Subject: Powered exoskeleton for our sit-to-stand study

Hello,

We study how people with weak legs stand up, sit down and take slow steps. We need a tethered, powered exoskeleton for both legs that drives hips, knees and ankles in the walking plane and adds part of the effort. The wearer keeps the balance and lifts most of each leg. We and our partner laboratories would take five a year. It is a middle-priced product: cost matters, but so does refitting and repairing it in our own workshop.

Wearers are 1.65 to 1.85 m tall, weigh up to 80 kg, measure 320 to 375 mm across the pelvis, and keep their trousers and ordinary shoes on. The whole may weigh 16 kg. Its hard parts may be 810 mm wide at the widest setting, and it may add 15 mm under the shoe.

Each joint should give 10 N m continuously. For 3 s the hip should give 20 N m, and knee and ankle 15 N m. We need 150°/s at hip and knee and 100°/s at the ankle. The hip must flex 90° and extend 15°, the knee must go from straight to 90°, and the ankle 15° up and 10° down. Hard stops must keep the knee from going more than 10° past straight.

The joints must give way elastically when the wearer resists, and report their torque to 1 N m. We want to set the stiffness of hip and knee for each wearer with the covers on. With the power off, each joint should move at under 2 N m.

Motor power is 300 W in all. Our supply gives 36 V DC and 25 A, and our controller speaks EtherCAT. The machine is used indoors.

A stop button within the wearer's reach must cut motor power, and only a deliberate reset may restore it. No finger may reach the moving parts of a drive.

Regards,
Head of the movement laboratory

**Design reasoning**

**What the body and the laboratory ask**

1. **Lengths.** Thigh and shank are each about 0.245 of body height, so they run from 404 to 453 mm. The pelvis needs 55 mm of width adjustment.

2. **Load cases.** Three count: rated torque at speed, the hip's 3 s peak, and the wearer's 800 N on one foot. An empty leg held level takes an estimated 23 N m at the hip, so the hip's peak is set at 24 N m. Knee and ankle get 16.7 N m.

**Torque within 131 mm of each thigh**

3. **Motor beside the joint, not on it.** The modules' inner faces stand 244 mm from the middle and move out by 30 mm. Half of 810 mm then leaves 131 mm for a drive.
   - A coaxial gearmotor would stand on a 70 mm spring stage and add 52 mm. That leaves no room for a third gear stage, and its gearhead would carry the whole 24 N m.
   - A belt puts the motor alongside and takes the last 4:1. The hip module is 93 mm deep.

4. **Drive at hip and knee.** A flat 50 W motor drives a 47:1 two-stage planetary gearhead, then a belt from 15 to 60 teeth: 188:1.
   - Torque: 82.7 mN m × 188 × 0.76 × 0.95 = 11.2 N m.
   - Speed: 5,250 rpm / 188 = 168°/s.
   - Gearhead: 24 / (4 × 0.95) = 6.3 N m at the hip's peak, against 9 N m specified.
   - Belt: 24 N m / 47.7 mm = 500 N, so it is 15 mm wide and of high-power grade.

5. **Bearings.** Two 6002 bearings stand 46 mm apart on a fixed 15 mm axle. At 2,850 N static each, they hold 130 N m of tilt.

**Joints that yield, and tell how much**

6. **A lever and a cable, not a torsion spring.** A torsion spring has one stiffness and must be swapped for another wearer. Here the belt turns a 57 mm lever. A flat aramid cable runs from its tip between two rollers, 72 mm from the axle, to a compression spring on the driven link. Two screws at the link's end set the preload with the covers on. A sleeve on each stops the spring's seat where 12 mm of stroke is left. With nine tenths of the stroke taken up, the springs of hip and knee would go shut at about 13 N m, below the peaks; beyond that the joint wouldn't yield and its torque couldn't be read. I estimate 0.5 to 1.5 N m per degree.

7. **Springs.** The hip's is 24 N/mm, and shut it pulls 24 × 18.5 = 444 N. With the preload set to leave 12 mm of stroke, I estimate that it goes shut at 24.5 N m, barely above the peak. The knee's is 15 N/mm.

8. **Sensing.** One encoder reads the lever, the other the joint; their difference is the deflection. A 12-bit step is 0.088°, or 0.13 N m at the stiffest setting.

**An ankle 100 mm above the floor**

9. **Crank and rod, not a third module.** The module's spring link reaches 147 mm from its axle, so it can't point down. Laid along the shoe, it would stand 70 mm out beside the foot. The motor therefore stands beside the calf, toward its back, and a 33 mm crank works a 78 mm heel lever through a sprung rod.
   - Ratio: 80 × 78 / 33 = 189:1 in mid-range, and about 263:1 with the toes fully down, where speed falls to 120°/s.
   - Gearhead: 16.7 × 33 / 78 = 7.1 N m, against 9 N m specified.
   - Rod: two 25 N/mm springs oppose each other, so it meets its stops at 50 × 5 = 250 N.

**One frame for every wearer**

10. **Limbs.** Each bar has holes at 12 mm pitch and a short slot for what lies between. One long slot would be simpler, but a loose screw could let the limb slip by its whole range. The thigh sets from 397 to 466 mm, the shank from 395 to 467 mm.
   - Both rails are solid over the springs. Windows there, 22 mm wide, would save about 50 g but let a finger in from the wearer's side.
   - The hip housing ends 108 mm below the axle, with a well-rounded front corner. At the shortest thigh the knee motor's cup then passes it with 26 mm between them, room for a finger. Ending at 126 mm with a sharper corner, it would leave 6 mm.

11. **Pelvis.** Each side moves in 10 mm steps along the back plate, for 308 to 388 mm inside the liner. A bent bracket carries each hip, and a tube hoop ties it to the back plate against twist. I estimate 127 MPa in the bracket at the hip's peak, against 193 MPa yield. 5052-H32 endures about 117 MPa over 500 million cycles, so the bracket's life at repeated peaks has still to be worked out.

12. **Feet.** A 4 mm plate stands on 8 mm rubber pads and ends under the ball of the foot, so the shoe's toe bends freely.

13. **Hard stops.** Screwed-in steel pins limit each joint. At the hip's peak the link presses one with 24 N m / 45 mm = 530 N, or about 110 MPa at its 5 mm root. The holes for the other leg are blanked, so a pin can't go in the wrong place.

**Power that stays off**

14. **Supply.** Six motors at 2.3 A take at most 14 A. At peak, four take 3.7 A and each hip 5.3 × 24 / 36 = 3.5 A: 22 A.

15. **Stop.** The button's two contacts each open one of two switches in series. A separate run line disables every driver past its processor, because back-driven motors can keep the rail alive. Only the reset button restores power.

16. **Cables.** A power pair for each leg and one EtherCAT cable pass from board to board. Leads cross the joints in open loops, long enough for full bend at the longest limb setting.

**Making five a year**

- Links, cheeks and struts: milled 7075, pocketed from open sides so that two set-ups do; the driven links need a third for the preload screws' holes.
- Brackets, stirrups and foot plates: laser-cut 5052, which takes the bends.
- Axles and stop pins: turned and hardened 42CrMo4. Roller pins: 100Cr6, because needles run on them.
- Covers: printed PA12, with no tools to pay for. Clips and combs for cables are printed in.
- Corset, bands and straps: cut flat and sewn.
- Bought: gearmotors, belts, bearings, encoders, drivers, rod ends, connectors, button and buckles.

**Assembly and service**

1. Screw the axle and the lever's encoder to the motor link, and slide on the driven link with its bearing.
2. Fit gearmotor and slack belt, then the cover. Drop the lever pulley into the belt and tension it.
3. Fit spring, slider, preload screws with their sleeves, cable and rollers. Close with the outer cheek while the compound round its bearing is wet.
4. Add the joint's encoder, boards, housings and stop pins.
5. Join the modules with rails and bars; add strut, foot and sprung rod.
6. Bolt both legs to the pelvis, fit the corset, plug in, and test stop and reset.

The corset comes off for washing with the frame bolted up.

**Check against the brief**

- Limb lengths and pelvis width: met, as limbs set from 397 to 466 and 395 to 467 mm for 404 to 453, and the pelvis from 308 to 388 mm for 320 to 375.- Ankle height: open. The axle is fixed 100 mm up. With ankles at 0.039 of height, on 12 mm of plate and pad, that suits shoe heels from 24 mm thick for the shortest wearer to 16 mm for the tallest. Others need a stirrup of adjustable height; I have yet to ask which heels your wearers have.
- 80 kg on the foot plates: to be tested, with the machine's weight added: 94.6 × 9.81 = 928 N on one foot.
- Mass, 16 kg: the budget is 12.7 kg, but I estimate 14.6 kg from the pieces. To be weighed.
- Width, 810 mm: met, 734 mm. Under the shoe, 15 mm: met, 12 mm. An ordinary shoe's heel must fit the 88 mm between the foot plate's ears: to be tried on, as must the cuffs over trousers.
- Continuous torque, 10 N m: 11.2 N m by calculation. Peaks: 24 and 16.7 N m. To be tested, with the ratings of belt and gearheads. With 50 N left in its slack strand, the belt pulls the gearhead's shaft with 550 + 50 = 600 N at the hip's peak, about 14 mm from the face. The gearhead is ordered with output bearings for that, which its maker has yet to confirm.
- Speed: 168°/s at hip and knee and 120°/s at the ankle's slow end, by calculation; to be tested.
- Ranges: met; hip 100° and 20° for 90° and 15°, knee 100° for 90° and 5° past straight for at most 10°, ankle 20° and 15° for 15° and 10°.
- Stiffness set with covers on: provided, to be tried. The preload screws' heads lie free, but at a 404 mm thigh the knee's motor deck stands about 15 mm before the hip's, and a 3 mm key's short leg is 20 mm. There it takes a ball-end key, which passes the deck by about 4 mm when slanted 25° to the front or back. Elastic joints: by estimate they yield up to your peaks at every setting, as the sleeves on the preload screws always leave 12 mm of stroke; to be tested. That costs the settings above about 1.5 N m per degree.
- Torque to 1 N m: to be tested at hip and knee, probably missed at the ankle. The ankle is read against its motor, so gear play adds to the error. There 1 N m moves the rod by 1,000 / 78 / 50 = 0.26 mm, or the crank by 0.45°, and two-stage gearheads often have more play than that; the rod needs a travel sensor of its own, whose type, place and lead have still to be worked out.
- Unpowered, under 2 N m: estimated 0.8 N m, to be tested.
- 300 W, 36 V, 25 A: met, with 6 × 50 W rated and 22 A at peak. EtherCAT: provided for, to be tested.
- Stop and reset: provided, with the button hung by the right hand; to be tested on each machine.
- Fingers: missed. The knee's lever and spring lie open between the fork's plates. The crank guard's opening for the rod is 38 mm wide, so a finger can reach the crank from below. The ankle's rod and heel lever have no guard at all. The fork needs side guards that clear the thigh cover at full bend, and rod and heel lever need a gaiter that also shuts the crank guard's opening. The shapes of both, through the joints' whole range, have still to be worked out.
- Price: not costed; parts and machining need quotes first.
- Repair in your workshop: to be tried. The outer cheek comes off with its bearing, so belt and springs change without breaking a bonded joint.

The model that follows doesn't have the fork's guards, the gaiter or the rod's sensor yet, and can't be released without them.

design.py (build123d, millimetres) builds the pieces and their assembly, and ends with product, the parts list, where each made piece names the folder of its shop programs. Its other words: bodies: what moves as one, the first standing still; joins: how the copies of a body hold; joints: a tree, each at 0 in the pose drawn; stops: copies that meet at the end of a range; loops: pins that close a linkage; couples: gears, screws, belts and cables; followers: pushed along until they touch; springs: their two ends; cables: drawn only; order: each copy with the way it comes from, and how far; show: about six seconds of the product at work; slings: cloth or cord fast to two bodies; bends: pressed aside as the other moves; limbs: a latch, tab or flap that bends as part of its piece; carries: the load of its use; yearly: how many are made in a year; spec: the ratings, loads, sizes and flows of such a product; drives: what moves each axis; balances: it walks, flies, swims or balances; tolerances: datums, sizes and fits that matter, by piece. Part 1 of 5:

FILE: design.py
"""Powered lower-limb exoskeleton: spring-coupled drives at hips, knees and ankles, a corset, four cuffs and two foot plates."""
import math
from collections import defaultdict, namedtuple
from functools import cache, partial

from build123d import *


# ---- Skeleton. Side +1 is the wearer's left (+x); forward is -y.
THIGH, SHANK, ANKLE_Z = 433, 395, 100
LEG_X = 244                                    # inner faces of the hip and knee modules
SIDES = {1: "left", -1: "right"}
THIGH_LEAN = {1: 11, -1: 3}                    # degrees forward
LEFT_SHANK_LEAN = 14
HIP_LEAN = 72                                  # the hip's motor link leans back
HIP_RANGE, KNEE_RANGE, ANKLE_RANGE = (-20, 100), (-5, 100), (-15, 20)
RATED_NM, PEAK_NM, SPEED = 11.2, {"hip": 24, "knee": 16.7, "ankle": 16.7}, 168

# ---- Hip and knee module. Z runs outward along the axle, +X toward the motor, the output link lies along -X.
BELT_PITCH, BELT_W, BELT_BACK, PITCH_LINE = 5, 15, 1.7, 0.57       # HTD 5M, wide enough for the 500 N of the hip's peak
BIG_TEETH, SMALL_TEETH, GEARHEAD_RATIO = 60, 15, 47
GROOVE_R, GROOVE_DEPTH, GROOVE_FLARE, TOOTH_TIP_R = 1.6, 2.2, 6, 0.5   # HTD 5M groove
CENTRES, KNEE_CENTRES = 139, 221               # for belts of 475 and 635; the knee's motor stands high on the thigh, under the hip
BELT_Z, TEETH_Z, FLANGE_Z, FLANGE_D = 16.8, (17, 32), 34, 101
LINK_R, LINK_T, LINK_FLOOR, PAD_Z = 56, 6, 1, 8
LINK_END = 168
HIP_END, KNEE_END, THIGH_COVER_END = (LINK_END, 72, 18), (LINK_END, 65, 6), (194, 60, 14)   # length, width and corner radius
WAIST_R, SHOULDER, SHOULDER_R = 42, (64, 42), 6                    # the link stays round as far as the guard's skirt swings
BAR_HOLES = [(x, y) for x in (92, 128) for y in (-10, 10)]         # M5, for the limb bar
DECK_POSTS = [(x, s * y) for x, y in ((117, 28), (158, 19)) for s in (-1, 1)]
COVER_HOLES = [(x, s * y) for x, y in (SHOULDER, (CENTRES, 32.5)) for s in (-1, 1)]
KNEE_POSTS = [(x, s * y) for x, y in ((110, 18), (152, 12)) for s in (-1, 1)]      # inside the belt's loop
THIGH_COVER_HOLES, DECK_COVER_HOLE = [(70, -20), (70, 20)], [(176, 0)]
READHEAD_HOLES = [(42, -7), (42, 7)]
STOP_LEAD = 30                                 # a stop pin stands 30 degrees beyond the end of the range; without pins and spring cover a module turns 230
STOP_THREAD, STOP_RELIEF, STOP_TIP, STOP_KEY, STOP_HEAD, BLANK_L = 6, 1.2, 11.5, 10, 3, 5
AXLE_D, AXLE_PILOT, AXLE_TIP, AXLE_FLANGE, AXLE_FLANGE_T, AXLE_PCD = 15, 18, 2, 34, 3, 25
AXLE_BORE, AXLE_SOLID = 10, 21
BEARING_D, BEARING_W, BEARING_SEAT, LIP_D = 32, 9, 31.99, 28       # 6002, pressed into the middle of M7; 2,850 N static, 46 apart: 130 N m of tilt
PULLEY_BEARING_D, PULLEY_BEARING_W, PULLEY_SEAT, PULLEY_LIP_D = 24, 5, 23.99, 22   # 6802
CHEEK_SEAT, CHEEK_FLOAT = 32.04, 0.4           # the outer cheek's bearing slides to its place, and retaining compound then sets round it
SPACER_D, SPACER_W, LONG_SPACER_W, ANKLE_SPACER_W = 18, 4, 11.5, 9
BEARING_WIDTHS = (BEARING_W, PULLEY_BEARING_W, PULLEY_BEARING_W, BEARING_W)
BEARING_Z = [8 + sum(BEARING_WIDTHS[:k]) + sum((SPACER_W, LONG_SPACER_W, LONG_SPACER_W)[:k]) for k in range(4)]
CLIP_GROOVE_D, CLIP_GROOVE_W = 24.8, 1.3       # flat snap ring SB 24
INNER_CHEEK_Z, OUTER_CHEEK_Z, HUB_TOP = (7, 11), (45, 50), 64.5
OUT_END, OUT_HALF, OUT_WALL, PRELOAD_FACE, PRELOAD_SCREW_L = 147, 25, 10, 144, 65
NECK_R, NECK_FLARE, HUB_D, INNER_HUB_D, CHEEK_R = 19, 4.5, 31, 37, 30
FORK_R, FORK_RIM, FORK_BLEND, FORK_WINDOW = 58, 4, 6.5, (20, 48)   # at the knee both cheeks are round plates, which stand proud of the cover between them
BRIDGE_R, BRIDGE_T, BRIDGE_AT, BRIDGE_HALF = 62.5, 9, 56, 10       # a bridge joins the plates in front, so many degrees from the shank
BROW_R, BROW_W, BROW_H, BROW_END = 59.5, 4, 3, 112                 # above the bridge, a bead stiffens each plate's edge
LEVER, LEVER_Z, LEVER_TIP_R, LEVER_PIN_SEAT = 57, 44, 6, 4.98
PULLEY_Z, WEB_Z, WEB_D, LEVER_POCKET = 15, 17, 88.8, [(-23.5, 0, 8.5), (-38, 0, 5.5)]
RECESS_D, RECESS_Z, WEB_STEP_D, WEB_STEP_Z = 40, 18, 46, 20        # the inner cheek's hub lies in the pulley
ROLLER_AT, ROLLER_Y, ROLLER_D, ROLLER_Z = 72, 7.1, 12, (34.5, 44.5)
NEEDLE_D, NEEDLE_SEAT, PIN_D = 9, 8.96, 5      # HK0509, pressed in
ROLLER_PIN_D, COLLAR_D, COLLAR_W, PIN_FILLET = 7, 10, 2, 0.4
ROLLER_PIN_Z, ROLLER_SEAT, ROLLER_RACE = (7.2, 49.5), 5.03, 4.98   # pressed into the output link, sliding in the cheek
POST_Y, POST_D = 19, 11
RAIL_HOLES = [(-x, s * y) for x, y in ((ROLLER_AT, POST_Y), (OUT_END - OUT_WALL / 2, 9)) for s in (-1, 1)]
ROLLERS = [(-ROLLER_AT, s * ROLLER_Y) for s in (-1, 1)]
CABLE_Z, CABLE_W, CABLE_T, CABLE_SLOT = 39, 5.6, 1, 6
CABLE_LAP = 18                                 # after the spring's whole stroke of 24, the lap is still 3.7 short of the rollers
SLIDER_STROKE, SPIGOT_L = 12, 8                # as set, until the spigots meet; two screws set the preload, and the sleeves on them always leave this stroke
PRELOAD_SLEEVE_D, PRELOAD_SLEEVE_BORE = 6, 4.2
Coil = namedtuple("Coil", "outer wire turns free fitted")
KNEE_SPRING = Coil(25.6, 2.8, 3.5, 40, 28)     # 15 N/mm; valve spring wire, peened and preset, for 570 to 1,010 MPa
HIP_SPRING = Coil(26.4, 3.2, 3.5, 40, 33.5)    # 24 N/mm, of the same wire, for 340 to 980 MPa
SLIDER_AT, SLIDER_T, SLIDER_Z, SEAT_T, SPIGOT_D, EYE_HOLE = 125, 9, (8, 53), 6, 19, 10
WINDOW, WINDOW_W, WINDOW_R, SLIDER_PLAY = (78.5, 136.5), 28, 3.2, 0.15   # the slider can follow a cable that is 2.5 longer
SEAT_D, SEAT_EAR, SEAT_EAR_W, SEAT_EAR_T = 26, (13.8, 24), 11, 4
NUT_KEY, NUT_SLOT_W, NUT_SLOT_END = 7, 7.2, 14.5                   # for the flats of an ISO 10511 M4 nut
DEFLECTION, LEVER_SWEEP = 19.4, 32             # of the lever until the spring is shut: as set, at 19.6 N m in the knee and 24.5 in the hip, and without preload
RING_D, RING_BORE, RING_Z = 64, 48, (14, 16)   # magnet ring
DISC_Z, DISC_D, DISC_BORE, CAP_D, CAP_TOP = 68.5, 50.8, 19, 26, 70.5
READER_HOLES, READER_TOP, READER_POST_D = [(-33, -10.5), (-33, 10.5)], HUB_TOP + 11, 6
DISC_COVER_HOLES = [(-55, -19), (-55, 19)]
SPRING_COVER_HOLES = [(-107, -20.5), (-107, 20.5)]
COVER_SEAM, COVER_PLAY = 66, 0.4
SKIRT = (COVER_SEAM + 0.5, 126)                # the spring cover leaves the link's bright end open
GUARD_T, GUARD_PLAY, GUARD_END = 1.5, 0.8, 53  # the disc cover's skirt round the lever; it ends under 5 from the belt cover
READER_LEAD_X = -45
LID_D, LID_T = 90, 0.5
DECK_Z, DECK_SPOT, BOSS_Z = (34, 38), 2, 41.5
KNEE_DECK_HALF, APRON_FROM, APRON_Z, APRON_T = 26, 172, 14, 2.5    # an apron round the knee's small pulley stiffens the deck and guards the belt
GEAR_D, GEAR_L, GEAR_PCD, GEAR_PILOT = 45, 30, 38, 15              # two planetary stages
TENSION = (-4, 1.5)                            # the gearmotor slides in until the belt's teeth clear the large pulley, and out to tension it
Shaft = namedtuple("Shaft", "d end key key_l key_z key_seat keyway")               # keys to DIN 6885
PULLEY_SHAFT, CRANK_SHAFT = Shaft(8, 8.5, 2, 20, 19.5, 1.2, 1), Shaft(10, 18.5, 3, 10, 24.5, 1.8, 1.4)
BOARD_X, BOARD_W, BOARD_T, BOARD_CORNER_R, STANDOFF = 80, 64, 1.6, 6, 10
BOARD_HOLES = [(x, y) for x in (60, 108) for y in (-16.5, 16.5)]
NOSE, NOSE_R, BOARD_PLAY = [(77.8, 31.8), (62.5, 16), (59.5, 0)], 14, 0.5         # board and cover taper, which leaves a finger over 12 at full flexion
POWER_X, BUS_X, OPTICAL_X, MAGNETIC_AT, HEADER_X = 101, 87, 73.8, (61.2, 23.2), 103   # sockets of the controller
STATUS_LED = (51.5, 6.5)
BELT_COVER_Z, ROOF_Z, ROOF_STEP, DECK_HALF, LUG_T, LUG_R, WALL = 33.5, 33, 50, 21, 3.6, 4.5, 2
POWER_D, BUS_D, MOTOR_LEAD_D, READER_D, STOP_LEAD_D = 3, 4, 4, 2.4, 3   # cables
PLUG_WINDOW, COMB_Y = (70, 110), (51, 54)      # the combs stand far enough out to let the plugs be drawn
CLIP_D, CLIP_L, CABLE_GRIP, MODULE_CLIP = 10, 8, 0.2, (128, 43, 17)   # clips and combs are narrower than the cable's sheath
DISC_CROWN = [(-70, 76), (-48, 81), (-10, 81), (34, 77)]
SPRING_CROWN = [(-130, 57), (-62, 57)]
WELL_D, WELL_BORE, INSERT_L = 10, 6.6, 4       # wells for the covers' screws, and heat-set inserts
# The hip's flat-sided housing: corners up from the axle and forward of it. The output link swings behind its rim.
HOUSING_PLAN = [(70, 77, 10), (-108, 77, 30), (-108, -45, 20), (5, -170, 20), (87, -170, 20)]   # leaves a finger 26 beside the knee's motor, with the thigh at its shortest
HOUSING_Z, HOUSING_WALL, HOUSING_EDGE, HOUSING_LUG_T = (59, 93), 1.5, 4, 2.6
THIGH_CROWN = [(-56, 33), (61, 33), (82, 41), (140, 47), (198, 62)]
THIGH_CLIPS, PAIR_CLIP = [(135, 41, z) for z in (12, 21, 30)], (105, 47)           # for bus and motor lead on each side, and for the power pair on the crown
CUP_Z = (52, 93)                               # the gearhead's foot stays open under the cup
KNEE_CAP_R, KNEE_CAP_HOLES, KNEE_CROWN = 57, [(0, -51.5), (0, 51.5)], [(-62, 81), (42, 81), (62, 75)]
# The case outboard of each shin holds the boards of knee and ankle, end to end on a tray
CASE_AT, CASE_L, CASE_W, CASE_R, CASE_CROWN = 104, 136, 108, 12, [(-72, 84), (-50, 90), (50, 90), (72, 84)]
TRAY_Z, TRAY_BOSS_Z, BOARD_APART = (53.5, 55), 59.5, 66
TRAY_HOLES = [(-x, s * y) for x, y in ((62, 19), (128, 20.5)) for s in (-1, 1)]
CASE_HOLES = [(x, y) for x in (-60, 60) for y in (-45, 45)]
CASE_LEADS_X, CASE_LEADS_Z = (44, 50), 72      # where the knee's leads come in

# ---- Ankle drive. The origin lies on the ankle's axis, in the plane of the modules' inner faces; X runs up the shank, Y forward, Z outward.
# A crank behind the calf works a lever at the heel through a sprung rod: 80:1 and 78:33, 189:1 in mid-range.
# The stop pins and the rod's own stops hold the crank short of both dead centres.
ANKLE_RATIO, CRANK_CENTRE, CRANK_R, HEEL_LEVER, ROD_L = 80, (185, -42), 33, 78, 190
STRUT_T, STRUT_HALF, STRUT_TOP, STRUT_HUB_Z = 8, 14, 214, -20
STRUT_HOLES = [(x, y) for x in (156, 192) for y in (-10, 10)]      # M5, for the shank bar
STRUT_POCKETS, STRUT_SEAT_Z = [((30, 116), 8), ((128, 148), 8), ((162, 186), 10)], 4
NOSE_HALF, NOSE_L, ANKLE_STOP_R = 6, 35, 30    # a nose under the hub swings between two stop pins
NOSE_Z = STRUT_HUB_Z + 1                       # it clears the pins' threads, and meets their plain ends
ANKLE_BEARING_Z = [STRUT_T - 2 * BEARING_W - ANKLE_SPACER_W, STRUT_T - BEARING_W]
SENSOR_HOLES, SENSOR_H, SENSOR_EAR_T = [(-23, 0), (23, 0)], 12, 1.6
CRANK_Z, CRANK_BOSS, CRANK_HUB_R, CRANK_EYE_R = (-11, -1), 2, 11.5, 7
BALL_W, EYE_D, EYE_W, EYE_REACH, THIN_NUT_T = 8, 18, 6, 33, 2.5    # rod end M5, DIN ISO 12240-4 series K
BARREL_D, BARREL_BORE, BARREL_DRILL, BARREL_FROM, BARREL_FLOOR = 21, 16, 15.75, 25, 35
ROD_SPRING, ROD_STROKE = Coil(15.4, 2.5, 7.5, 37.5, 32), 5         # two of 25 N/mm press against each other; the rod meets its stops at 250 N, or 19 N m
PISTON_T, SPOOL_D, PLUNGER_D, SLIDE_PLAY = 6, 10, 8, 0.06
GLAND_THREAD, GLAND_L, GLAND_RELIEF, GLAND_KEY, GLAND_HEAD = 18, 8, 2, 19, 4
SHANK_ROWS = [(221, -82, 26, 58), (200, -82, 27, 64), (165, -80, 26, 64), (130, -58, 22, 52), (100, -32, 18, 35), (72, -17, 17, 22)]   # the cover: along the shank, back, front, out
SHANK_COVER_HOLES, GUARD_HOLES = [(208, -14), (122, 0)], [(162, -25), (208, -25)]
CRANK_GUARD_X, CRANK_GUARD_Y, CRANK_GUARD_R, CRANK_GUARD_DEEP = (148, 226), (-87, -18), 10, 28

# ---- Limbs, in the frame of the module above them
BAR_W, BAR_T = 32, 8
RAIL_W, RAIL_LIP, RAIL_TOP, RAIL_HEAD, RAIL_PLAY, WASHER_T = 40, 4, 63, 52, 0.25, 2
# A row of holes in each bar moves the next module by whole steps, and the slot sets what lies between:
# the thigh from 397 to 466 and the shank from 395 to 467, both for wearers of 1.62 to 1.90 m
LENGTH_STEP, BAR_NOSE, KEY_HOLE = 12, 10, 8
# windows: none over the spring, which a finger would reach through them
# tubes: for each side, where the cuff's tube lies, and whether the screws of its clamp lie below it (1) or above (-1)
Limb = namedtuple("Limb", "length steps lips rail_end locks slot windows screws tubes")
THIGH_LIMB = Limb(THIGH, range(-3, 3), 184, 225, (201, 218), (192, 221), [(149, 166)], BAR_HOLES, {1: (123, -1), -1: (159, 1)})
SHANK_LIMB = Limb(SHANK, range(6), 120, 172, (139, 163), (127, 163), [], STRUT_HOLES, {1: (105, -1), -1: (105, -1)})
CLIP_OUT = 4
TUBE_D, TUBE_WALL, TUBE_BEND_R, TUBE_BACK = 12, 2, 24, 22
CLAMP_L, CLAMP_Y, CLAMP_H, CLAMP_BORE, CLAMP_BORE_Z, CLAMP_SCREW_Y, CLAMP_PITCH = 30, (-11, 21), 22, 12.05, 13, 13, 20
CLAMP_SLIT, CLAMP_STEP_Y, PINCH_Y, PINCH_Z = 1.5, 7.5, 15, 18.5
SHELL_T, LINER_T, BAND_T, CUFF_FLAT, SHELL_WING = 2.5, 6, 2, 34, 15
VENT_H, VENT_PITCH, VENT_TURN, VENT_R = 32, 48, 92, 6              # windows in both bends of a cuff's shell
SHELL_SINK = 7.5                               # leaves 1 of the shell under each screw's cone, whose rim lies in the foam
HOOK_T, HOOK_TURN, PLY_GAP = 1, 45, 0.1        # hook tape, sewn under the outer end of each loop-faced band
Cuff = namedtuple("Cuff", "x ahead tube_end outer_r inner_r back_r lap mid high screws")
THIGH_CUFF = Cuff(145, 110, 66, 51, 87, 64, 28, 172, 116, 1)
SHIN_CUFF = Cuff(158, 88, 116, 41, 45, 54, 28, 92, 72, -1)
TAB_W, TAB_TURN, TAB_L = 38, -8, 82            # the strap's end, which stands off behind the left shin cuff
FOOT_X, FOOT_T, PAD_T, STIRRUP_T, STIRRUP_R = 164, 4, 8, 5, 6.5
STIRRUP_IN, STIRRUP_Y, HEEL_PAD_Y = -27, (-62, 33), 35                             # the base under the arch, and the pad behind it
FOOT_HOLES = [(x, y) for x in (-18, 18) for y in (-52, 24)]
ARCH_WINDOW = (-15, 15), (-44, 0)              # where the stirrup's base doubles the plate
FOOT_STRAP_AT, FOOT_STRAP_W, FOOT_HALF = 96, 25, 48
BALL_Y, ROCKER_L = -135, 22                    # the plate ends under the ball of the foot, on a pad that it rolls over; the shoe's toe bends freely
HEEL_BACK, HEEL_WIDE, HEEL_R, HEEL_TAB, HEEL_TAB_R, HEEL_TOP = 84, 88, 6, 36, 10, 50   # the heel sits between a tab and two ears
EAR_Y, EAR_TOP, EAR_R, EAR_SLOT, EAR_SLOT_W = (12, 54), 58, 14, (35, 39), 5.5
INSTEP_LEAN, INSTEP_REACH, INSTEP_R, INSTEP_ENDS = 62, 112, 36, (20, 34)
LADDER_L, LADDER_H, LADDER_BAR_X = 38, 6, 5    # ladder buckle on the instep

# ---- Pelvis, from the middle of the hip axis
BRACE_HALF, BRACE_BACK, BRACE_T, BRACE_Z = 172, 155, 3, (50, 235)
WING_Y, WING_Z, WING_TURN = (16, 56), 112, 15  # the wings rise clear of a seated wearer's thighs, and end 331 apart, so that a trunk passes without bending them
# Each side (half brace, half hoop and leg) moves along rows of holes in the back plate: 308 to 388 inside the liner.
# Each hip module moves along rows of holes in its bracket: its axis lies 126 to 157 ahead of the back pad
WIDTH_STEP, WIDTH_STEPS, HIP_STEPS = 10, range(-1, 4), range(-1, 3)
BRACE_FROM, LINER_FROM, BRACE_TIP_R = 21, 11, 14
BACK_R, SIDE_FLAT, CORNER_R, CORNER_TURN, CORNER_FLAT = 87, 64, 72, 70, 10
PELVIS_LINER_T, CORSET_T, CORSET_Z, FLAP_X = 8, 3, (35, 250), 23
UNDERLAP_TURN, CORSET_SLIT, CLOSURE = 18, 2, (60, 20)                              # the front flaps lap by 135; a hook tab closes the slit over each bracket
SEAM_X, SEAM_W, SEAM_T = -52, 8, 1             # a taped seam runs up the corset's outer flap from the belt
WEB_T, WAIST_Z, BUCKLE_X, BUCKLE_BAR = 2, (143, 193), 88, 4
FOLD_X, FOLD_R, TAIL_LEAN, TAIL_SWING, TAIL_RUNS = 148, 2, 11.5, 11.4, (12, 388, 25)   # the belt's spare length folds over and hangs
BRACKET_T, BRACKET_R, BRACKET_TURN, BRACKET_KNEE, BRACKET_Y = 6, 9, 70, 106, (50, 155)
BRACKET_WINDOW = (62, 98), (56, 82)
RAMP_BACK, RAMP_NECK, RAMP_R = 100, 14, 30     # the ramp between the bends is nowhere narrower than the tab, and flares backward from it
BRACKET_SHOULDER, BRACKET_BLEND = (94, 80), 15   # heights of the plate's upper edge at the ramp and at the back, and the radius into the ramp
TAB_Y, TAB_SCREW_Y = (9, 63), (18, 54)
BRACE_HOLES = [(y, z) for y in TAB_SCREW_Y for z in (156, 198)]
HOOP_D, HOOP_WALL, HOOP_R, HOOP_Z = 20, 2.5, 83, 211               # a tube from each bracket to the back plate: opposed hip torques twist the three by about 3 degrees
HOOP_HOLES, HOOP_DRAIN = [(y, HOOP_Z) for y in TAB_SCREW_Y], 3
HOOP_FOOT, HOOP_FOOT_HOLES, HOOP_WASHER_T = (11, 49), (20, 40), 1  # the flat end on the back plate
SLEEVE_HOLE, SLEEVE_D, SLEEVE_L, SLEEVE_FLANGE, SLEEVE_FLANGE_T = 12, 11.95, BRACE_T - 0.2, 18, 2   # shorter than the wall, so that the flange clamps it
BACK_HOLES = [(35, y) for y in (-24, 24)]
BOX_Z, BOX_W, BOX_H, BOX_DEEP, BACK_PLATE_T = 138, 150, 112, 40, 5                 # junction box
BACK_POCKETS, BACK_FLOOR = [((-47, 47), (-15, 15)), ((-47, 47), (-50, -31)), ((52, 70), (-16, 7)), ((-70, -52), (-16, 7))], 1.2
BOX_HOLES = [(x, y) for x in (-69, 69) for y in (-36, 36)]
BOX_CLIPS = [(x, BOX_H / 2 + CLIP_OUT, 30) for x in (50, -50)]
POWER_BOARD, POWER_BOARD_Y, RAIL_LED = (120, 70), -17, (44, 30)
POWER_HOLES = [(x, POWER_BOARD_Y + y) for x in (-55, 55) for y in (-30, 30)]
RESISTOR_AT, RESISTOR_HOLES, RESISTOR_PADS = (0, 38), [(-9.15, -9.9), (9.15, 9.9)], [(-2.4, 29), (2.4, 29)]
CUTOUT_AT, CUTOUT_HOLES = (-42, 39), [(-12, 0), (12, 0)]
PLUG_BAY, PLUG_BAY_Y, RESET_X = (-27, 52), -44, 4                  # the cover stands back from the tether's plugs and the reset button
# Sockets of the power board, from its middle: piece, x, y, the way the plug points
POWER_SOCKETS = {"tether power": ("Tether connector", -12, -POWER_BOARD[1] / 2, 180), "tether bus": ("Signal connector", 40, -POWER_BOARD[1] / 2, 180),
                 "right leg": ("Power connector", POWER_BOARD[0] / 2, 16, -90), "left leg": ("Power connector", -POWER_BOARD[0] / 2, 16, 90),
                 "bus": ("Signal connector", POWER_BOARD[0] / 2, -5, -90), "stop": ("Stop connector", 20, -POWER_BOARD[1] / 2, 180)}
SOCKET_PINS = {"Power connector": (13.1, 2.5, 1.9), "Tether connector": (16.4, 3.6, 2.7)}   # XT30PW, XT60PW: behind the mouth, half the pitch, hole
BUTTON_AT = (-172, -86, -22)                   # the stop button hangs by the right hand and faces forward
GRIP_W, GRIP_L, GROMMET_HOLE, GROMMET_AT, GROMMET_L = 26, 36, 7, 13, 8             # its housing lies behind its head
KEEPER_Z, KEEPER_W, KEEPER_T, KEEPER_TURN = 54, 8, 1, 22

# ---- Screws: head diameter, head height, key. The preload screws have lock nuts, and the brace screws a dry nylon patch, as liquid locker cracks ABS;
# all others go in with medium thread locker.
CAP = {2.5: (4.5, 2.5, 2), 3: (5.5, 3, 2.5), 4: (7, 4, 3), 5: (8.5, 5, 4)}
SUNK = {3: (6.72, 1.86, 2), 4: (8.96, 2.48, 2.5), 5: (11.2, 3.1, 3)}
BUTTON = {3: (5.7, 1.65, 2), 5: (9.5, 2.75, 3)}
HEXAGON = {5: (8, 3.5)}
CLEAR = {2.5: 2.9, 3: 3.4, 4: 4.5, 5: 5.5}
PITCH = {2.5: 0.45, 3: 0.5, 4: 0.7, 5: 0.8, 6: 0.75, 18: 1}


def sin(degrees):
    return math.sin(math.radians(degrees))


def cos(degrees):
    return math.cos(math.radians(degrees))


def circle_of(diameter, count, start=0):
    return [(diameter / 2 * cos(start + 360 * k / count), diameter / 2 * sin(start + 360 * k / count)) for k in range(count)]


# ---- Sizes that follow
HIP_Z = ANKLE_Z + THIGH * cos(THIGH_LEAN[1]) + SHANK * cos(LEFT_SHANK_LEAN)
SHANK_LEAN = {s: math.degrees(math.acos((HIP_Z - ANKLE_Z - THIGH * cos(THIGH_LEAN[s])) / SHANK)) for s in SIDES}
BIG_R, SMALL_R = (teeth * BELT_PITCH / math.tau - PITCH_LINE for teeth in (BIG_TEETH, SMALL_TEETH))
STOPS = {"hip": (HIP_RANGE[0] - HIP_LEAN - STOP_LEAD, HIP_RANGE[1] - HIP_LEAN + STOP_LEAD),
         "knee": (STOP_LEAD - KNEE_RANGE[0], -KNEE_RANGE[1] - STOP_LEAD)}
RANGES = {"hip": HIP_RANGE, "knee": KNEE_RANGE, "ankle": ANKLE_RANGE}
MOTOR_AT, POSTS = {"hip": CENTRES, "knee": KNEE_CENTRES}, {"hip": DECK_POSTS, "knee": KNEE_POSTS}
LINK_COVER_HOLES = {"hip": COVER_HOLES, "knee": THIGH_COVER_HOLES}
CHEEK_COVER_HOLES = {"hip": DISC_COVER_HOLES + SPRING_COVER_HOLES, "knee": KNEE_CAP_HOLES + TRAY_HOLES}
READER_POSTS = {"hip": READER_HOLES, "knee": [(-x, y) for x, y in READER_HOLES]}
STOP_R = (NECK_R + PIN_D / 2) / sin(STOP_LEAD - NECK_FLARE)
STOP_HOLES = {kind: [(-STOP_R * cos(a), s * STOP_R * sin(a)) for s in (-1, 1) for a in pair] for kind, pair in STOPS.items()}
AXLE_HOLES = circle_of(AXLE_PCD, 6)
AXLE_SEAT = (BEARING_Z[0], BEARING_Z[3] + BEARING_W)
GEAR_HOLES = {kind: [(at + x, y) for x, y in circle_of(GEAR_PCD, 4)] for kind, at in MOTOR_AT.items()}
GEAR_SLOTS = {kind: [(x + sum(TENSION) / 2, y) for x, y in at] for kind, at in GEAR_HOLES.items()}
KEY_HOLES = [(CENTRES + s * 1.5 * LENGTH_STEP, 0) for s in (-1, 1)]
BOARD_TOP = BOSS_Z + BOARD_T
PLUG_Z = BOARD_TOP + 2.4
POLES = [s * SOCKET_PINS["Power connector"][1] for s in (-1, 1)]
POWER_TOP = BACK_PLATE_T + STANDOFF + BOARD_T
TRAY_BOSSES = [(s * (x - BOARD_X - BOARD_APART / 2) - CASE_AT, y) for s in (-1, 1) for x, y in BOARD_HOLES]
CASE_PLUG_Z = PLUG_Z + TRAY_BOSS_Z - BOSS_Z
ROD_Z = CRANK_Z[0] - CRANK_BOSS - BALL_W / 2
STIRRUP_Z = ROD_Z - BALL_W / 2 - STIRRUP_T
ANKLE_SEAT = (ANKLE_BEARING_Z[0] - STIRRUP_Z, STRUT_T - STIRRUP_Z)
CRANK_GEAR_HOLES = [(CRANK_CENTRE[0] + x, CRANK_CENTRE[1] + y) for x, y in circle_of(GEAR_PCD, 4)]
PISTON_Z = (BARREL_FLOOR + ROD_SPRING.fitted, BARREL_FLOOR + ROD_SPRING.fitted + PISTON_T)
GLAND_Z = PISTON_Z[1] + ROD_SPRING.fitted
BARREL_TOP, BORED_FROM = GLAND_Z + GLAND_L, PISTON_Z[0] - ROD_STROKE - 2
SPOOL_Z = (BARREL_FLOOR + ROD_STROKE + CAP[5][1], GLAND_Z - ROD_STROKE)
PLUNGER_Z = (SPOOL_Z[1], ROD_L - BARREL_FROM)
COILS = {"hip": HIP_SPRING, "knee": KNEE_SPRING}
SEAT_SPIGOT = {kind: coil.fitted - SLIDER_STROKE - SPIGOT_L for kind, coil in COILS.items()}
SLIDER_PIN_AT = SLIDER_AT + SLIDER_T / 2
CLAMP_HOLES = [(s * CLAMP_PITCH / 2, CLAMP_SCREW_Y) for s in (-1, 1)]
SOLE_Z = PAD_T + FOOT_T
TUBE_X = LEG_X - CLAMP_BORE_Z
FRONT_TURN = 90 - CORNER_TURN
FRONT_R = (BRACE_HALF - CORNER_R * (1 - cos(CORNER_TURN)) - CORNER_FLAT * sin(CORNER_TURN)) / sin(FRONT_TURN)
BRACE_FRONT = BRACE_BACK - BACK_R - SIDE_FLAT - CORNER_R * sin(CORNER_TURN) - CORNER_FLAT * cos(CORNER_TURN) - FRONT_R * (1 - cos(FRONT_TURN))
CORSET_OUT = BRACE_T + CORSET_T
HOOP_FLAT_W = math.pi * (HOOP_D - HOOP_WALL) / 2 + HOOP_WALL
TAB_X, TAB_TOP = BRACE_HALF + BRACE_T + BRACKET_T, HOOP_Z + round(HOOP_FLAT_W / 2)
HOOP_X, HOOP_ROUND_Y = TAB_X + HOOP_D / 2, TAB_Y[1] + 1.2 * HOOP_D
HOOP_SEAT = BRACE_BACK + BRACE_T + BACK_PLATE_T
HOOP_BACK, HOOP_DRAIN_X = HOOP_SEAT + HOOP_D / 2, HOOP_X - HOOP_R - HOOP_D
YOKE_HALF, YOKE_HOLES = HOOP_FOOT[1] + WIDTH_STEPS[-1] * WIDTH_STEP, [(x, HOOP_Z - BOX_Z) for x in HOOP_FOOT_HOLES]
BUCKLE_TURN = math.degrees(math.asin(BUCKLE_X / (FRONT_R + CORSET_OUT)))
CUT, KEEP = Mode.SUBTRACT, Mode.INTERSECT
UP = (Align.CENTER, Align.CENTER, Align.MIN)


# ================================================================ Features and sketches
def slab(sketch, z0, z1, mode=Mode.ADD, plane=Plane.XY):
    """Extrudes a sketch between two heights over a plane."""
    return extrude(plane.offset(z0) * sketch, amount=z1 - z0, dir=plane.z_dir, mode=mode)


def rounds(diameter, z0, z1, at=((0, 0),), mode=Mode.ADD, plane=Plane.XY):
    """Round bosses, or holes, between two heights over a plane."""
    with Locations(*[plane.location * Pos(x, y, z0) for x, y in at]):
        Cylinder(diameter / 2, z1 - z0, align=UP, mode=mode)


def holes(diameter, z0, z1, at=((0, 0),), plane=Plane.XY):
    rounds(diameter, z0, z1, at, CUT, plane)


def sinks(diameter, hole, z, way, at=((0, 0),), plane=Plane.XY):
    """A 90 degree countersink or lead-in at height z, in a face that looks up (way 1) or down (-1)."""
    with Locations(*[plane.location * Pos(x, y, z) * Rot(90 + 90 * way, 0, 0) for x, y in at]):
        Cone(diameter / 2, hole / 2, (diameter - hole) / 2, align=UP, mode=CUT)


def block(x, y, z, mode=Mode.ADD):
    with Locations((sum(x) / 2, sum(y) / 2, sum(z) / 2)):
        Box(abs(x[1] - x[0]), abs(y[1] - y[0]), abs(z[1] - z[0]), mode=mode)


def outline(corners, radius=0):
    """A polygon with rounded corners; a corner's third figure is a radius of its own."""
    if sum(a[0] * b[1] - a[1] * b[0] for a, b in zip(corners, corners[1:] + corners[:1])) < 0:
        corners = corners[::-1]
    with BuildSketch() as sketch:
        Polygon(*[c[:2] for c in corners], align=None)
        for corner in corners:
            if r := corner[2] if len(corner) > 2 else radius:
                fillet(sketch.vertices().sort_by_distance((*corner[:2], 0))[0], r)
    return sketch.sketch


def oblong(x, y, radius=0):
    return outline([(x[0], y[0]), (x[1], y[0]), (x[1], y[1]), (x[0], y[1])], radius)


def hexagon(across):
    with BuildSketch() as sketch:
        RegularPolygon(across / 2, 6, major_radius=False)
    return sketch.sketch


def both_sides(half):
    """The corners of an outline that is symmetric about X."""
    return half + [(x, -y, *r) for x, y, *r in half[::-1]]


def hull(circles):
    """The outline of a belt laid counter-clockwise round circles (x, y, radius)."""
    pairs = list(zip(circles, circles[1:] + circles[:1]))
    normals = [math.degrees(math.atan2(b[1] - a[1], b[0] - a[0]) - math.acos((a[2] - b[2]) / math.dist(a[:2], b[:2]))) for a, b in pairs]
    on = lambda c, angle: (c[0] + c[2] * cos(angle), c[1] + c[2] * sin(angle))
    with BuildSketch() as sketch:
        with BuildLine():
            for (a, b), before, after in zip(pairs, normals[-1:] + normals, normals):
                ThreePointArc(on(a, before), on(a, before + (after - before) % 360 / 2), on(a, after))
                Line(on(a, after), on(b, after))
        make_face()
    return sketch.sketch


def turned(profile):
    """Revolves a profile of (radius, z) about Z."""
    revolve(Plane.XZ * outline(profile), Axis.Z)


# A bent or wrapped strip. It starts at a point with a heading; a run is a length or (radius, degrees to the left);
# the material lies between two distances to the right of that path.
Strip = namedtuple("Strip", "start heading runs near far")


def stations(strip):
    """Point and heading at the start, and at the end of each run."""
    (x, y), heading = strip.start, strip.heading
    found = [(x, y, heading)]
    for run in strip.runs:
        if isinstance(run, tuple):
            r = math.copysign(run[0], run[1])
            x, y = x + r * (sin(heading + run[1]) - sin(heading)), y - r * (cos(heading + run[1]) - cos(heading))
            heading += run[1]
        else:
            x, y = x + run * cos(heading), y + run * sin(heading)
        found.append((x, y, heading))
    return found


def about(point, heading, before, after, near, far):
    """A strip given from a point in its middle: the runs that lead back from there, and those that lead on."""
    x, y, back = stations(Strip(point, heading + 180, [(r[0], -r[1]) if isinstance(r, tuple) else r for r in before], 0, 0))[-1]
    a, b = before[0], after[0]
    middle = (a[0], a[1] + b[1]) if isinstance(a, tuple) else a + b
    return Strip((x, y), back - 180, before[:0:-1] + [middle] + after[1:], near, far)


def edge_on(strip):
    """The sketch of a strip, seen along its bends."""
    marks = stations(strip)
    beside = lambda m, d: (m[0] + d * sin(m[2]), m[1] - d * cos(m[2]))
    with BuildSketch() as sketch:
        with BuildLine():
            for d in (strip.near, strip.far):
                for run, a, b in zip(strip.runs, marks, marks[1:]):
                    if isinstance(run, tuple):
                        TangentArc(beside(a, d), beside(b, d), tangent=(cos(a[2]), sin(a[2])))
                    else:
                        Line(beside(a, d), beside(b, d))
            for end in (marks[0], marks[-1]):
                Line(beside(end, strip.near), beside(end, strip.far))
        make_face()
    return sketch.sketch


def crank(rise, turn, radius, thick):
    """The straight between the two bends of a Z, and the length that the Z takes."""
    slope = (rise - (2 * radius + thick) * (1 - cos(turn))) / sin(turn)
    return slope, (2 * radius + thick) * sin(turn) + slope * cos(turn)


def hood(plan, crown, floor, edge, inset=0):
    """A cover's body: its plan, raised to a flowing crown line, with the edge rounded. With inset, the room inside."""
    side = outline([(crown[0][0] - 10, floor - 30, 0), (crown[-1][0] + 10, floor - 30, 0), (*crown[-1], 0), *crown[-2:0:-1], (*crown[0], 0)], 40)
    side = Face(side.wire().offset_2d(-inset, Kind.INTERSECTION)) if inset else side
    plan = Face(plan.wire().offset_2d(-inset)) if inset else plan
    with BuildPart() as body:
        slab(plan, floor - inset, 120)
        slab(side, -90, 90, KEEP, Plane.XZ)
        fillet([e for e in body.edges() if e.bounding_box().min.Z > floor + 1], edge - inset)
    return body.part


def tub(plan, floor, top, edge, inset=0):
    """The body of a cover with a flat top. With inset, the room inside."""
    with BuildPart() as body:
        slab(Face(plan.wire().offset_2d(-inset)) if inset else plan, floor - inset, top - inset)
        fillet(body.edges().group_by(Axis.Z)[-1], edge - inset)
    return body.part


def bus_clip(x, y, z):
    """A C-clip along X that the bus cable is pressed into; it opens away from the middle."""
    ends = (x - CLIP_L / 2, x + CLIP_L / 2)
    rounds(CLIP_D, *ends, [(y, z)], plane=Plane.YZ)
    holes(BUS_D - CABLE_GRIP, *ends, [(y, z)], Plane.YZ)
    block(ends, (y, y + math.copysign(CLIP_D, y)), (z - 0.4 * BUS_D, z + 0.4 * BUS_D), CUT)


def on_side(at, side):
    return at[0], side * at[1], at[2]


def screw_bays(at, grow, along_x=False):
    """Bays in a cover's side, which are open outward, for its screws."""
    with BuildSketch() as sketch:
        for x, y in at:
            with Locations((x + math.copysign(10, x), y) if along_x else (x, y + math.copysign(10, y))):
                SlotCenterToCenter(20, 7.5 + 2 * grow, rotation=0 if along_x else 90)
    return sketch.sketch


def shell_with_bays(plan, crown, floor, edge, screws, along_x=False):
    """A hollow cover that stands on its floor and is held by M3 screws in bays."""
    with BuildPart() as room:
        add(hood(plan, crown, floor, edge, WALL))
        slab(screw_bays(screws, WALL, along_x), floor - 5, 120, CUT)
    with BuildPart() as cover:
        add(hood(plan, crown, floor, edge))
        slab(screw_bays(screws, 0, along_x), floor + LUG_T, 120, CUT)
        add(room.part, mode=CUT)
        holes(CLEAR[3], floor, floor + LUG_T, screws)
    return cover.part


def shell_with_wells(body, room, *screws):
    """A hollow cover that is held by M3 screws at the foot of wells; screws are (places, height of the face that they stand on)."""
    with BuildPart() as hollow:
        add(room)
        for at, floor in screws:
            rounds(WELL_D, floor, 120, at, CUT)
    with BuildPart() as cover:
        add(body)
        add(hollow.part, mode=CUT)
        for at, floor in screws:
            holes(WELL_BORE, floor + LUG_T, 120, at)
            holes(CLEAR[3], floor, floor + LUG_T, at)
    return cover.part


def corners_of(sketch):
    """The vertices at which a sketch's outline has a corner."""
    ways = lambda v: [edge.tangent_at(end) for edge in sketch.edges() for end in (0, 1) if (edge.position_at(end) - Vector(v)).length < 1e-4]
    return [v for v in sketch.vertices() if abs(Vector.dot(*ways(v)[:2])) < 0.999]


# ================================================================ The module's made pieces
def link_hull(nose, inset=0, end=HIP_END):
    """From the motor link's far end round the circles of a nose."""
    length, width, radius = end
    corners = [(length - radius, s * (width / 2 - radius), radius) for s in (-1, 1)]
    return hull([(x, y, r - inset) for x, y, r in corners + nose + [(x, -y, r) for x, y, r in nose[-2::-1]]])


def link_plan(inset=0, end=HIP_END):
    with BuildSketch() as sketch:
        add(link_hull([(*SHOULDER, SHOULDER_R), (0, 0, WAIST_R)], inset, end))
        Circle(LINK_R - inset)
        fillet([v for v in sketch.vertices() if 0 < v.X < WAIST_R], SHOULDER_R + 1 + inset)
    return sketch.sketch


def nose_plan(inset=0):
    return link_hull([(x, y, NOSE_R) for x, y in NOSE], inset)


def link_pockets(kind):
    """What is milled out of the motor link between its rim, spine, spokes and bosses."""
    with BuildSketch() as room:
        Circle(STOP_R - 5.5)
        Circle(AXLE_FLANGE / 2 + 0.5, mode=CUT)
        add(oblong((-2.5, 60), (-60, 60)), mode=CUT)
        for angle in (-30, 30):
            Rectangle(2 * LINK_R, 5, rotation=angle, mode=CUT)
        fillet(room.vertices(), 4.5)
        by_axle = [(39, 41), (38, 32), (27, 33), (20, 40), (2.5, 44), (2.5, 17)]
        beside = {"hip": [[(107, 17), (109, 38), (74, 42.5), (70, 36.5), (58, 36.5), (53, 42.5), *by_axle], [(124, 17), (151, 17), (151, 28), (124, 28)]],
                  "knee": [[(63, 17), (63, 43), *by_axle], [(77, 17), (104, 17), (104, 37), (77, 41)], [(116, 18), (160, 18), (160, 29), (116, 35)]]}
        for s in (-1, 1):
            for pocket in beside[kind]:
                add(outline([(x, s * y) for x, y in pocket], 4.5))
        for span, half in (((50, 84), 11), ((100, 115), 11), ((136, 164), 12 if kind == "hip" else 6)):
            add(oblong(span, (-half, half), 4.5))
    return room.sketch


def make_motor_link(kind):
    with BuildPart() as link:
        slab(link_plan(0, HIP_END if kind == "hip" else KNEE_END), 0, LINK_T)
        slab(link_pockets(kind), LINK_FLOOR, LINK_T, CUT)
        rounds(11, LINK_T, PAD_Z, BAR_HOLES)
        holes(5, 0, PAD_Z, BAR_HOLES)
        holes(STOP_THREAD, 0, LINK_T, STOP_HOLES[kind])
        holes(4, 0, LINK_T, POSTS[kind])
        holes(3, 0, LINK_T, AXLE_HOLES + LINK_COVER_HOLES[kind])
        holes(2.5, 0, LINK_T, READHEAD_HOLES)
        if kind == "hip":
            holes(6.5, 0, LINK_T, GEAR_HOLES[kind])  # a key reaches the gearhead's screws through these
        holes(AXLE_PILOT, 0, LINK_T)
        sinks(AXLE_PILOT + 1, AXLE_PILOT, 0, -1)
    return link.part


def knee_deck_plan(inset=0):
    half = KNEE_DECK_HALF
    return hull([(KNEE_CENTRES + 1, 0, half - inset), *[(KNEE_POSTS[0][0], s * (half - 8), 8 - inset) for s in (1, -1)]])


def make_motor_deck(kind):
    low, top = DECK_Z
    with BuildPart() as deck:
        if kind == "hip":  # it carries the boards too
            slab(outline(both_sides([(54, DECK_HALF), (102, DECK_HALF, 8), (110, 34.5), (124, 34.5), (131, 24.5, 8), (164, 25)]), 6), low, top)
            rounds(6, top, BOSS_Z, BOARD_HOLES)
            slab(oblong((65, 103), (-13, 13), 6), low, top, CUT)
            holes(2.5, low, BOSS_Z, BOARD_HOLES)
        else:
            slab(knee_deck_plan(), APRON_Z, top)
            slab(knee_deck_plan(APRON_T), APRON_Z, low, CUT)
            block((0, APRON_FROM), (-LINK_R, LINK_R), (APRON_Z, low), CUT)
            for span, half in (((117, 145), 14), ((181, 195), 16)):
                slab(oblong(span, (-half, half), 6.5), low, top, CUT)
            holes(3, low, top, DECK_COVER_HOLE)
        rounds(9, LINK_T, low, POSTS[kind])
        with BuildSketch(Plane.XY.offset(low)):
            with Locations((MOTOR_AT[kind] + sum(TENSION) / 2, 0)):
                SlotCenterToCenter(TENSION[1] - TENSION[0], GEAR_PILOT + 0.2)
            with Locations(*GEAR_SLOTS[kind]):
                SlotCenterToCenter(TENSION[1] - TENSION[0], CLEAR[3])
        extrude(amount=top - low, mode=CUT)
        holes(CLEAR[4], LINK_T, top, POSTS[kind])
        holes(8, top - DECK_SPOT, top, POSTS[kind])
    return deck.part


def make_axle(seat=AXLE_SEAT):
    r, pilot, rim = AXLE_D / 2, AXLE_PILOT / 2 - 0.02, AXLE_FLANGE / 2
    shoulder, end = seat[0], seat[1] + AXLE_TIP
    with BuildPart() as axle:
        turned([(0, -AXLE_FLANGE_T), (rim, -AXLE_FLANGE_T), (rim, -0.3), (rim - 0.3, 0), (pilot, 0), (pilot, shoulder - 0.3),
                (pilot - 0.3, shoulder), (r, shoulder), (r, end - 0.5), (r - 0.5, end), (0, end)])
        holes(5, end - 13, end)
        holes(4.2, end - 16, end)
        holes(AXLE_BORE, -AXLE_FLANGE_T, end - AXLE_SOLID)
        holes(CLEAR[3], -AXLE_FLANGE_T, 0, AXLE_HOLES)
        sinks(SUNK[3][0], CLEAR[3], -AXLE_FLANGE_T, -1, AXLE_HOLES)
    return axle.part


def make_stop_pin():  # goes in from the module's inner face, so that a range is set with nothing taken off
    crest, pin, flat = STOP_THREAD / 2, PIN_D / 2, STOP_KEY / 2
    with BuildPart() as stop:
        turned([(0, -STOP_HEAD), (flat - 0.2, -STOP_HEAD), (flat + 1, 1.2 - STOP_HEAD), (flat + 1, 0), (pin, 0), (pin, STOP_RELIEF), (crest, STOP_RELIEF),
                (crest, LINK_T), (pin, LINK_T + 0.5), (pin, STOP_TIP - 0.4), (pin - 0.4, STOP_TIP), (0, STOP_TIP)])
        slab(hexagon(STOP_KEY), -STOP_HEAD, STOP_TIP, KEEP)
    return stop.part


def make_spacer(width=SPACER_W):
    with BuildPart() as spacer:
        rounds(SPACER_D, 0, width)
        holes(AXLE_D + 0.2, 0, width)
    return spacer.part


def make_axle_cap():  # clamps the inner rings and carries the optical disc
    foot = AXLE_SEAT[1]
    with BuildPart() as cap:
        rounds(DISC_BORE - 0.1, foot, CAP_TOP)
        rounds(CAP_D, DISC_Z - 2, DISC_Z)
        holes(AXLE_D + 0.1, foot, foot + AXLE_TIP + 0.5)
        holes(CLEAR[5], foot, CAP_TOP)
        sinks(SUNK[5][0], CLEAR[5], CAP_TOP, 1)
    return cap.part


def spring_window():
    return oblong((-WINDOW[1], -WINDOW[0]), (-WINDOW_W / 2, WINDOW_W / 2), WINDOW_R)


ACROSS = Plane((0, 0, CABLE_Z), x_dir=(0, 1, 0), z_dir=(1, 0, 0))  # square to the spring; heights over it are X
PRELOAD_HOLES = [(-POST_Y, 0), (POST_Y, 0)]


def output_plan():
    """A neck that flares from the hub, and an end that is set back for the heads of the preload screws."""
    flared = (OUT_HALF * cos(NECK_FLARE) - NECK_R) / sin(NECK_FLARE)
    with BuildSketch() as sketch:
        add(outline(both_sides([(NECK_R * sin(NECK_FLARE), NECK_R * cos(NECK_FLARE), 0), (-flared, OUT_HALF, 40), (-PRELOAD_FACE, OUT_HALF, 2), (-PRELOAD_FACE, 13, 6.2), (-OUT_END, 10, 2)])))
        Circle(NECK_R)
    return sketch.sketch


def by_bridge(side, radius, turn=0):
    return -radius * cos(BRIDGE_AT + turn), side * radius * sin(BRIDGE_AT + turn)


def cheek_holes(kind, sides=SIDES):
    return RAIL_HOLES + [by_bridge(side, BRIDGE_R * cos(BRIDGE_HALF)) for side in sides if kind == "knee"]

def bridge_lug(side):
    """Where a plate of the fork swells out to the bridge."""
    foot, r = FORK_R - BRIDGE_T, BRIDGE_T / 2 + 1
    corners = [(foot, -BRIDGE_HALF), (BRIDGE_R, -BRIDGE_HALF), (BRIDGE_R, BRIDGE_HALF), (foot, 2 * BRIDGE_HALF)]
    return hull([(*by_bridge(side, *corner), r) for corner in corners[::-side]])


def bridge_plan(side, grow=0):
    return hull([(*by_bridge(side, BRIDGE_R, s * BRIDGE_HALF), BRIDGE_T / 2 + grow) for s in (-1, 1)])


def brow_plan(side, grow=0):
    start = BRIDGE_AT + BRIDGE_HALF
    with BuildSketch() as sketch:
        with BuildLine(mode=Mode.PRIVATE) as path:
            CenterArc((0, 0), BROW_R, 180 - side * start, side * (start - BROW_END))
        SlotArc(path.wire(), BROW_W + 2 * grow)
    return sketch.sketch


def blended(*shapes):
    """The shapes as one, with its inside corners rounded."""
    with BuildSketch() as sketch:
        add(shapes)
    return Face(sketch.wire().offset_2d(FORK_BLEND).offset_2d(-FORK_BLEND))


def fork_plate(neck, sides):
    """The round plate with its lugs, blended into the neck."""
    with BuildSketch() as disc:
        Circle(FORK_R)
    return blended(disc.sketch, neck & oblong((-ROLLER_AT, 0), (-FORK_R, FORK_R)), *map(bridge_lug, sides), *[brow_plan(side, 0.3) for side in sides])


def fork_plan(side):
    """The knee's inner cheek: a rim round the neck, inside which the stop pins and the readhead stand."""
    with BuildSketch() as window:
        Circle(FORK_R - FORK_RIM)
        add(output_plan(), mode=CUT)
        fillet(corners_of(window), WINDOW_R)
    with BuildSketch() as sketch:
        add([output_plan(), fork_plate(output_plan(), [side])])
        add(window.sketch, mode=CUT)
    return sketch.sketch


def make_output_link(kind, side=1):
    low, top = INNER_CHEEK_Z
    high, boss = OUTER_CHEEK_Z[0], BEARING_Z[0] + BEARING_W
    with BuildPart() as link:
        slab(output_plan(), low, high)
        block((OUT_WALL - OUT_END, CHEEK_R), (-CHEEK_R, CHEEK_R), (top, high), CUT)
        if kind == "knee":
            slab(fork_plan(side), low, top)
            slab(blended(bridge_plan(side, 0.3), brow_plan(side)), top, top + BROW_H)
            slab(bridge_plan(side), top, high)
        rounds(INNER_HUB_D, top, boss)
        rounds(POST_D, top, high, RAIL_HOLES[:2])
        slab(spring_window(), low, top, CUT)
        slab(oblong((-62, -24), (-11, 11), 8), low, top, CUT)
        holes(BEARING_SEAT, BEARING_Z[0], boss)
        sinks(BEARING_D + 1, BEARING_SEAT, boss, 1)
        holes(LIP_D, low, boss)
        holes(PIN_D, low, top, ROLLERS)
        sinks(PIN_D + 2 * PIN_FILLET, PIN_D, top, 1, ROLLERS)
        holes(5, low, low + 11, RAIL_HOLES)
        holes(4.2, low, low + 13.5, RAIL_HOLES)
        holes(4, high - 11, high, cheek_holes(kind, [side]))
        holes(3.3, high - 13, high, cheek_holes(kind, [side]))
        holes(CLEAR[4], -OUT_END, OUT_WALL - OUT_END, PRELOAD_HOLES, ACROSS)
    return link.part


def cheek_plan(kind):
    with BuildSketch() as windows:
        Circle(FORK_WINDOW[1])
        Rectangle(2 * FORK_R, 2 * FORK_WINDOW[0], mode=CUT)
        fillet(corners_of(windows), FORK_BLEND)
    with BuildSketch() as sketch:
        add(hull([(0, 0, CHEEK_R), (2 - OUT_END, OUT_HALF - 1.5, 2), (2 - OUT_END, 1.5 - OUT_HALF, 2)]))
        if kind == "knee":
            add(fork_plate(sketch.sketch, SIDES))
            add(windows.sketch, mode=CUT)
        add([spring_window(), oblong((-63, -40 if kind == "hip" else -24), (-13, 13), 6.5)], mode=CUT)
    return sketch.sketch


def make_outer_cheek(kind):
    low, top = OUTER_CHEEK_Z
    with BuildPart() as cheek:
        slab(cheek_plan(kind), low, top)
        rounds(2 * NECK_R, top, HUB_TOP)
        if kind == "knee":
            for side in SIDES:
                slab(brow_plan(side), top, top + BROW_H)
        rounds(READER_POST_D, top, HUB_TOP, READER_POSTS[kind])
        holes(CHEEK_SEAT, low, AXLE_SEAT[1] + CHEEK_FLOAT)
        sinks(BEARING_D + 1, CHEEK_SEAT, low, -1)
        holes(LIP_D, low, HUB_TOP)
        holes(PIN_D, low, top, ROLLERS)
        holes(CLEAR[4], low, top, cheek_holes(kind))
        sinks(SUNK[4][0], CLEAR[4], top, 1, cheek_holes(kind))
        holes(3, low, top, CHEEK_COVER_HOLES[kind])
        holes(2.5, HUB_TOP - 7, HUB_TOP, READER_POSTS[kind])
        holes(2.05, HUB_TOP - 9, HUB_TOP, READER_POSTS[kind])
    return cheek.part


def groove_flank(radius):
    """One side of a groove that opens along +X: where the flank leaves the root, where it meets the tip's round, that round's centre, and its end on the rim."""
    root, along, into = Vector(radius - GROOVE_DEPTH + GROOVE_R, 0), Vector(cos(GROOVE_FLARE), sin(GROOVE_FLARE)), Vector(-sin(GROOVE_FLARE), cos(GROOVE_FLARE))
    foot = root + into * (GROOVE_R + TOOTH_TIP_R)
    centre = foot + along * (math.sqrt((radius - TOOTH_TIP_R) ** 2 - foot.dot(into) ** 2) - foot.dot(along))
    return root + into * GROOVE_R, centre - into * TOOTH_TIP_R, centre, centre.normalized() * radius


def pulley_plan(radius, teeth):
    low, high, _, rim = groove_flank(radius)
    on = lambda p, side: Vector(p.X, side * p.Y)
    with BuildLine() as tooth:
        ThreePointArc(on(low, -1), (radius - GROOVE_DEPTH, 0), low)
        for side in (-1, 1):
            Line(on(low, side), on(high, side))
            TangentArc(on(high, side), on(rim, side), tangent=on(high - low, side))
        RadiusArc(rim, on(rim, -1).rotate(Axis.Z, 360 / teeth), -radius)
    return Face(Wire([edge.rotate(Axis.Z, 360 * k / teeth) for k in range(teeth) for edge in tooth.edges()]))


def lever_plan(grow=0):
    return hull([(0, 0, HUB_D / 2 + grow), (-LEVER, 0, LEVER_TIP_R + grow)])


def pulley_pockets(hub):
    with BuildSketch() as pockets:
        Circle(BIG_R - 4)
        add(lever_plan(0.5), mode=CUT)
        Circle(hub / 2, mode=CUT)
        with PolarLocations(30, 3, start_angle=-80, angular_range=240):
            Rectangle(40, 4, mode=CUT)
        fillet(corners_of(pockets), 4.5)
    return pockets.sketch


def make_lever_pulley():
    low = PULLEY_Z
    with BuildPart() as pulley:
        slab(pulley_plan(BIG_R, BIG_TEETH), *TEETH_Z)
        rounds(WEB_D, low, WEB_Z)
        rounds(FLANGE_D, TEETH_Z[1], FLANGE_Z)
        slab(lever_plan(), FLANGE_Z, LEVER_Z)
        slab(pulley_pockets(HUB_D), WEB_STEP_Z, FLANGE_Z, CUT)
        slab(pulley_pockets(WEB_STEP_D), WEB_Z, WEB_STEP_Z, CUT)
        block((-LEVER - 10, 6 - LEVER), (-15, 15), (CABLE_Z - CABLE_SLOT / 2, CABLE_Z + CABLE_SLOT / 2), CUT)
        holes(LEVER_PIN_SEAT, FLANGE_Z, LEVER_Z, [(-LEVER, 0)])
        slab(hull(LEVER_POCKET), WEB_STEP_Z, LEVER_Z, CUT)
        with BuildSketch(Plane.XY.offset(low)):
            Circle(RING_D / 2 + 0.05)
            Circle(RING_BORE / 2 - 1, mode=CUT)
        extrude(amount=RING_Z[1] - low, mode=CUT)
        holes(RECESS_D, low, RECESS_Z)
        holes(PULLEY_SEAT, low, BEARING_Z[2] + PULLEY_BEARING_W)
        holes(PULLEY_LIP_D, low, LEVER_Z)
        holes(CLIP_GROOVE_D, BEARING_Z[1] - CLIP_GROOVE_W - 0.1, BEARING_Z[1] - 0.1)
        sinks(PULLEY_BEARING_D + 0.6, PULLEY_SEAT, RECESS_Z, -1)
    return pulley.part


def make_pulley_lid():  # keeps fingers out of the pockets
    with BuildPart() as lid:
        rounds(LID_D, FLANGE_Z, FLANGE_Z + LID_T)
        slab(lever_plan(0.5), FLANGE_Z, LEVER_Z, CUT)
    return lid.part


def make_roller():
    with BuildPart() as roller:
        rounds(ROLLER_D, *ROLLER_Z)
        holes(NEEDLE_SEAT, *ROLLER_Z)
        chamfer(roller.edges().group_by(Axis.Z)[-1], 0.3)
    return roller.part


def make_roller_pin():
    (low, top), seat, body, collar, journal = ROLLER_PIN_Z, ROLLER_SEAT / 2, ROLLER_PIN_D / 2, COLLAR_D / 2, ROLLER_RACE / 2
    foot, face = INNER_CHEEK_Z[1], ROLLER_Z[0]
    with BuildPart() as pin:
        turned([(0, low), (seat - 0.4, low), (seat, low + 0.4), (seat, foot, PIN_FILLET), (body, foot), (body, face - COLLAR_W, PIN_FILLET), (collar, face - COLLAR_W),
                (collar, face), (journal, face, PIN_FILLET), (journal, top - 0.5), (journal - 0.5, top), (0, top)])
    return pin.part


def make_spring(coil):  # the coil is drawn as the tube that it fills
    with BuildPart() as spring:
        rounds(coil.outer, 0, coil.fitted)
        holes(coil.outer - 2 * coil.wire, 0, coil.fitted)
    return spring.part


def make_spring_seat(kind):  # Z runs along the spring, from the face that it bears on
    """Each ear holds a self-locking nut by its flats, so that the preload is set with the screw's key alone."""
    (root, tip), ear, slot = SEAT_EAR, SEAT_EAR_W / 2, NUT_SLOT_W / 2
    with BuildPart() as seat:
        with BuildSketch() as plan:
            RectangleRounded(2 * tip, SEAT_EAR_W, 1)
            Circle(SEAT_D / 2)
            fillet([v for v in plan.vertices() if abs(v.X) < root], 3.2)
        extrude(amount=-SEAT_T)
        rounds(SPIGOT_D, 0, SEAT_SPIGOT[kind])
        for s in (-1, 1):
            slab(oblong((s * root, s * tip), (-ear, ear), 1), 0, SEAT_EAR_T)
            slab(outline([(s * NUT_SLOT_END, 0), *both_sides([(s * (NUT_SLOT_END + 2), slot), (s * (tip + 5), slot)])], 1.8), -SEAT_T, 0, CUT)
        holes(EYE_HOLE, -SEAT_T, SEAT_SPIGOT[kind])
        holes(CLEAR[4], 0, SEAT_EAR_T, PRELOAD_HOLES)
    return seat.part


def make_preload_sleeve(kind):  # on a preload screw, from the link's end wall to the ear of the spring seat
    length = COILS[kind].fitted - SLIDER_AT - SEAT_EAR_T + OUT_END - OUT_WALL
    with BuildPart() as sleeve:
        rounds(PRELOAD_SLEEVE_D, 0, length)
        holes(PRELOAD_SLEEVE_BORE, 0, length)
    return sleeve.part
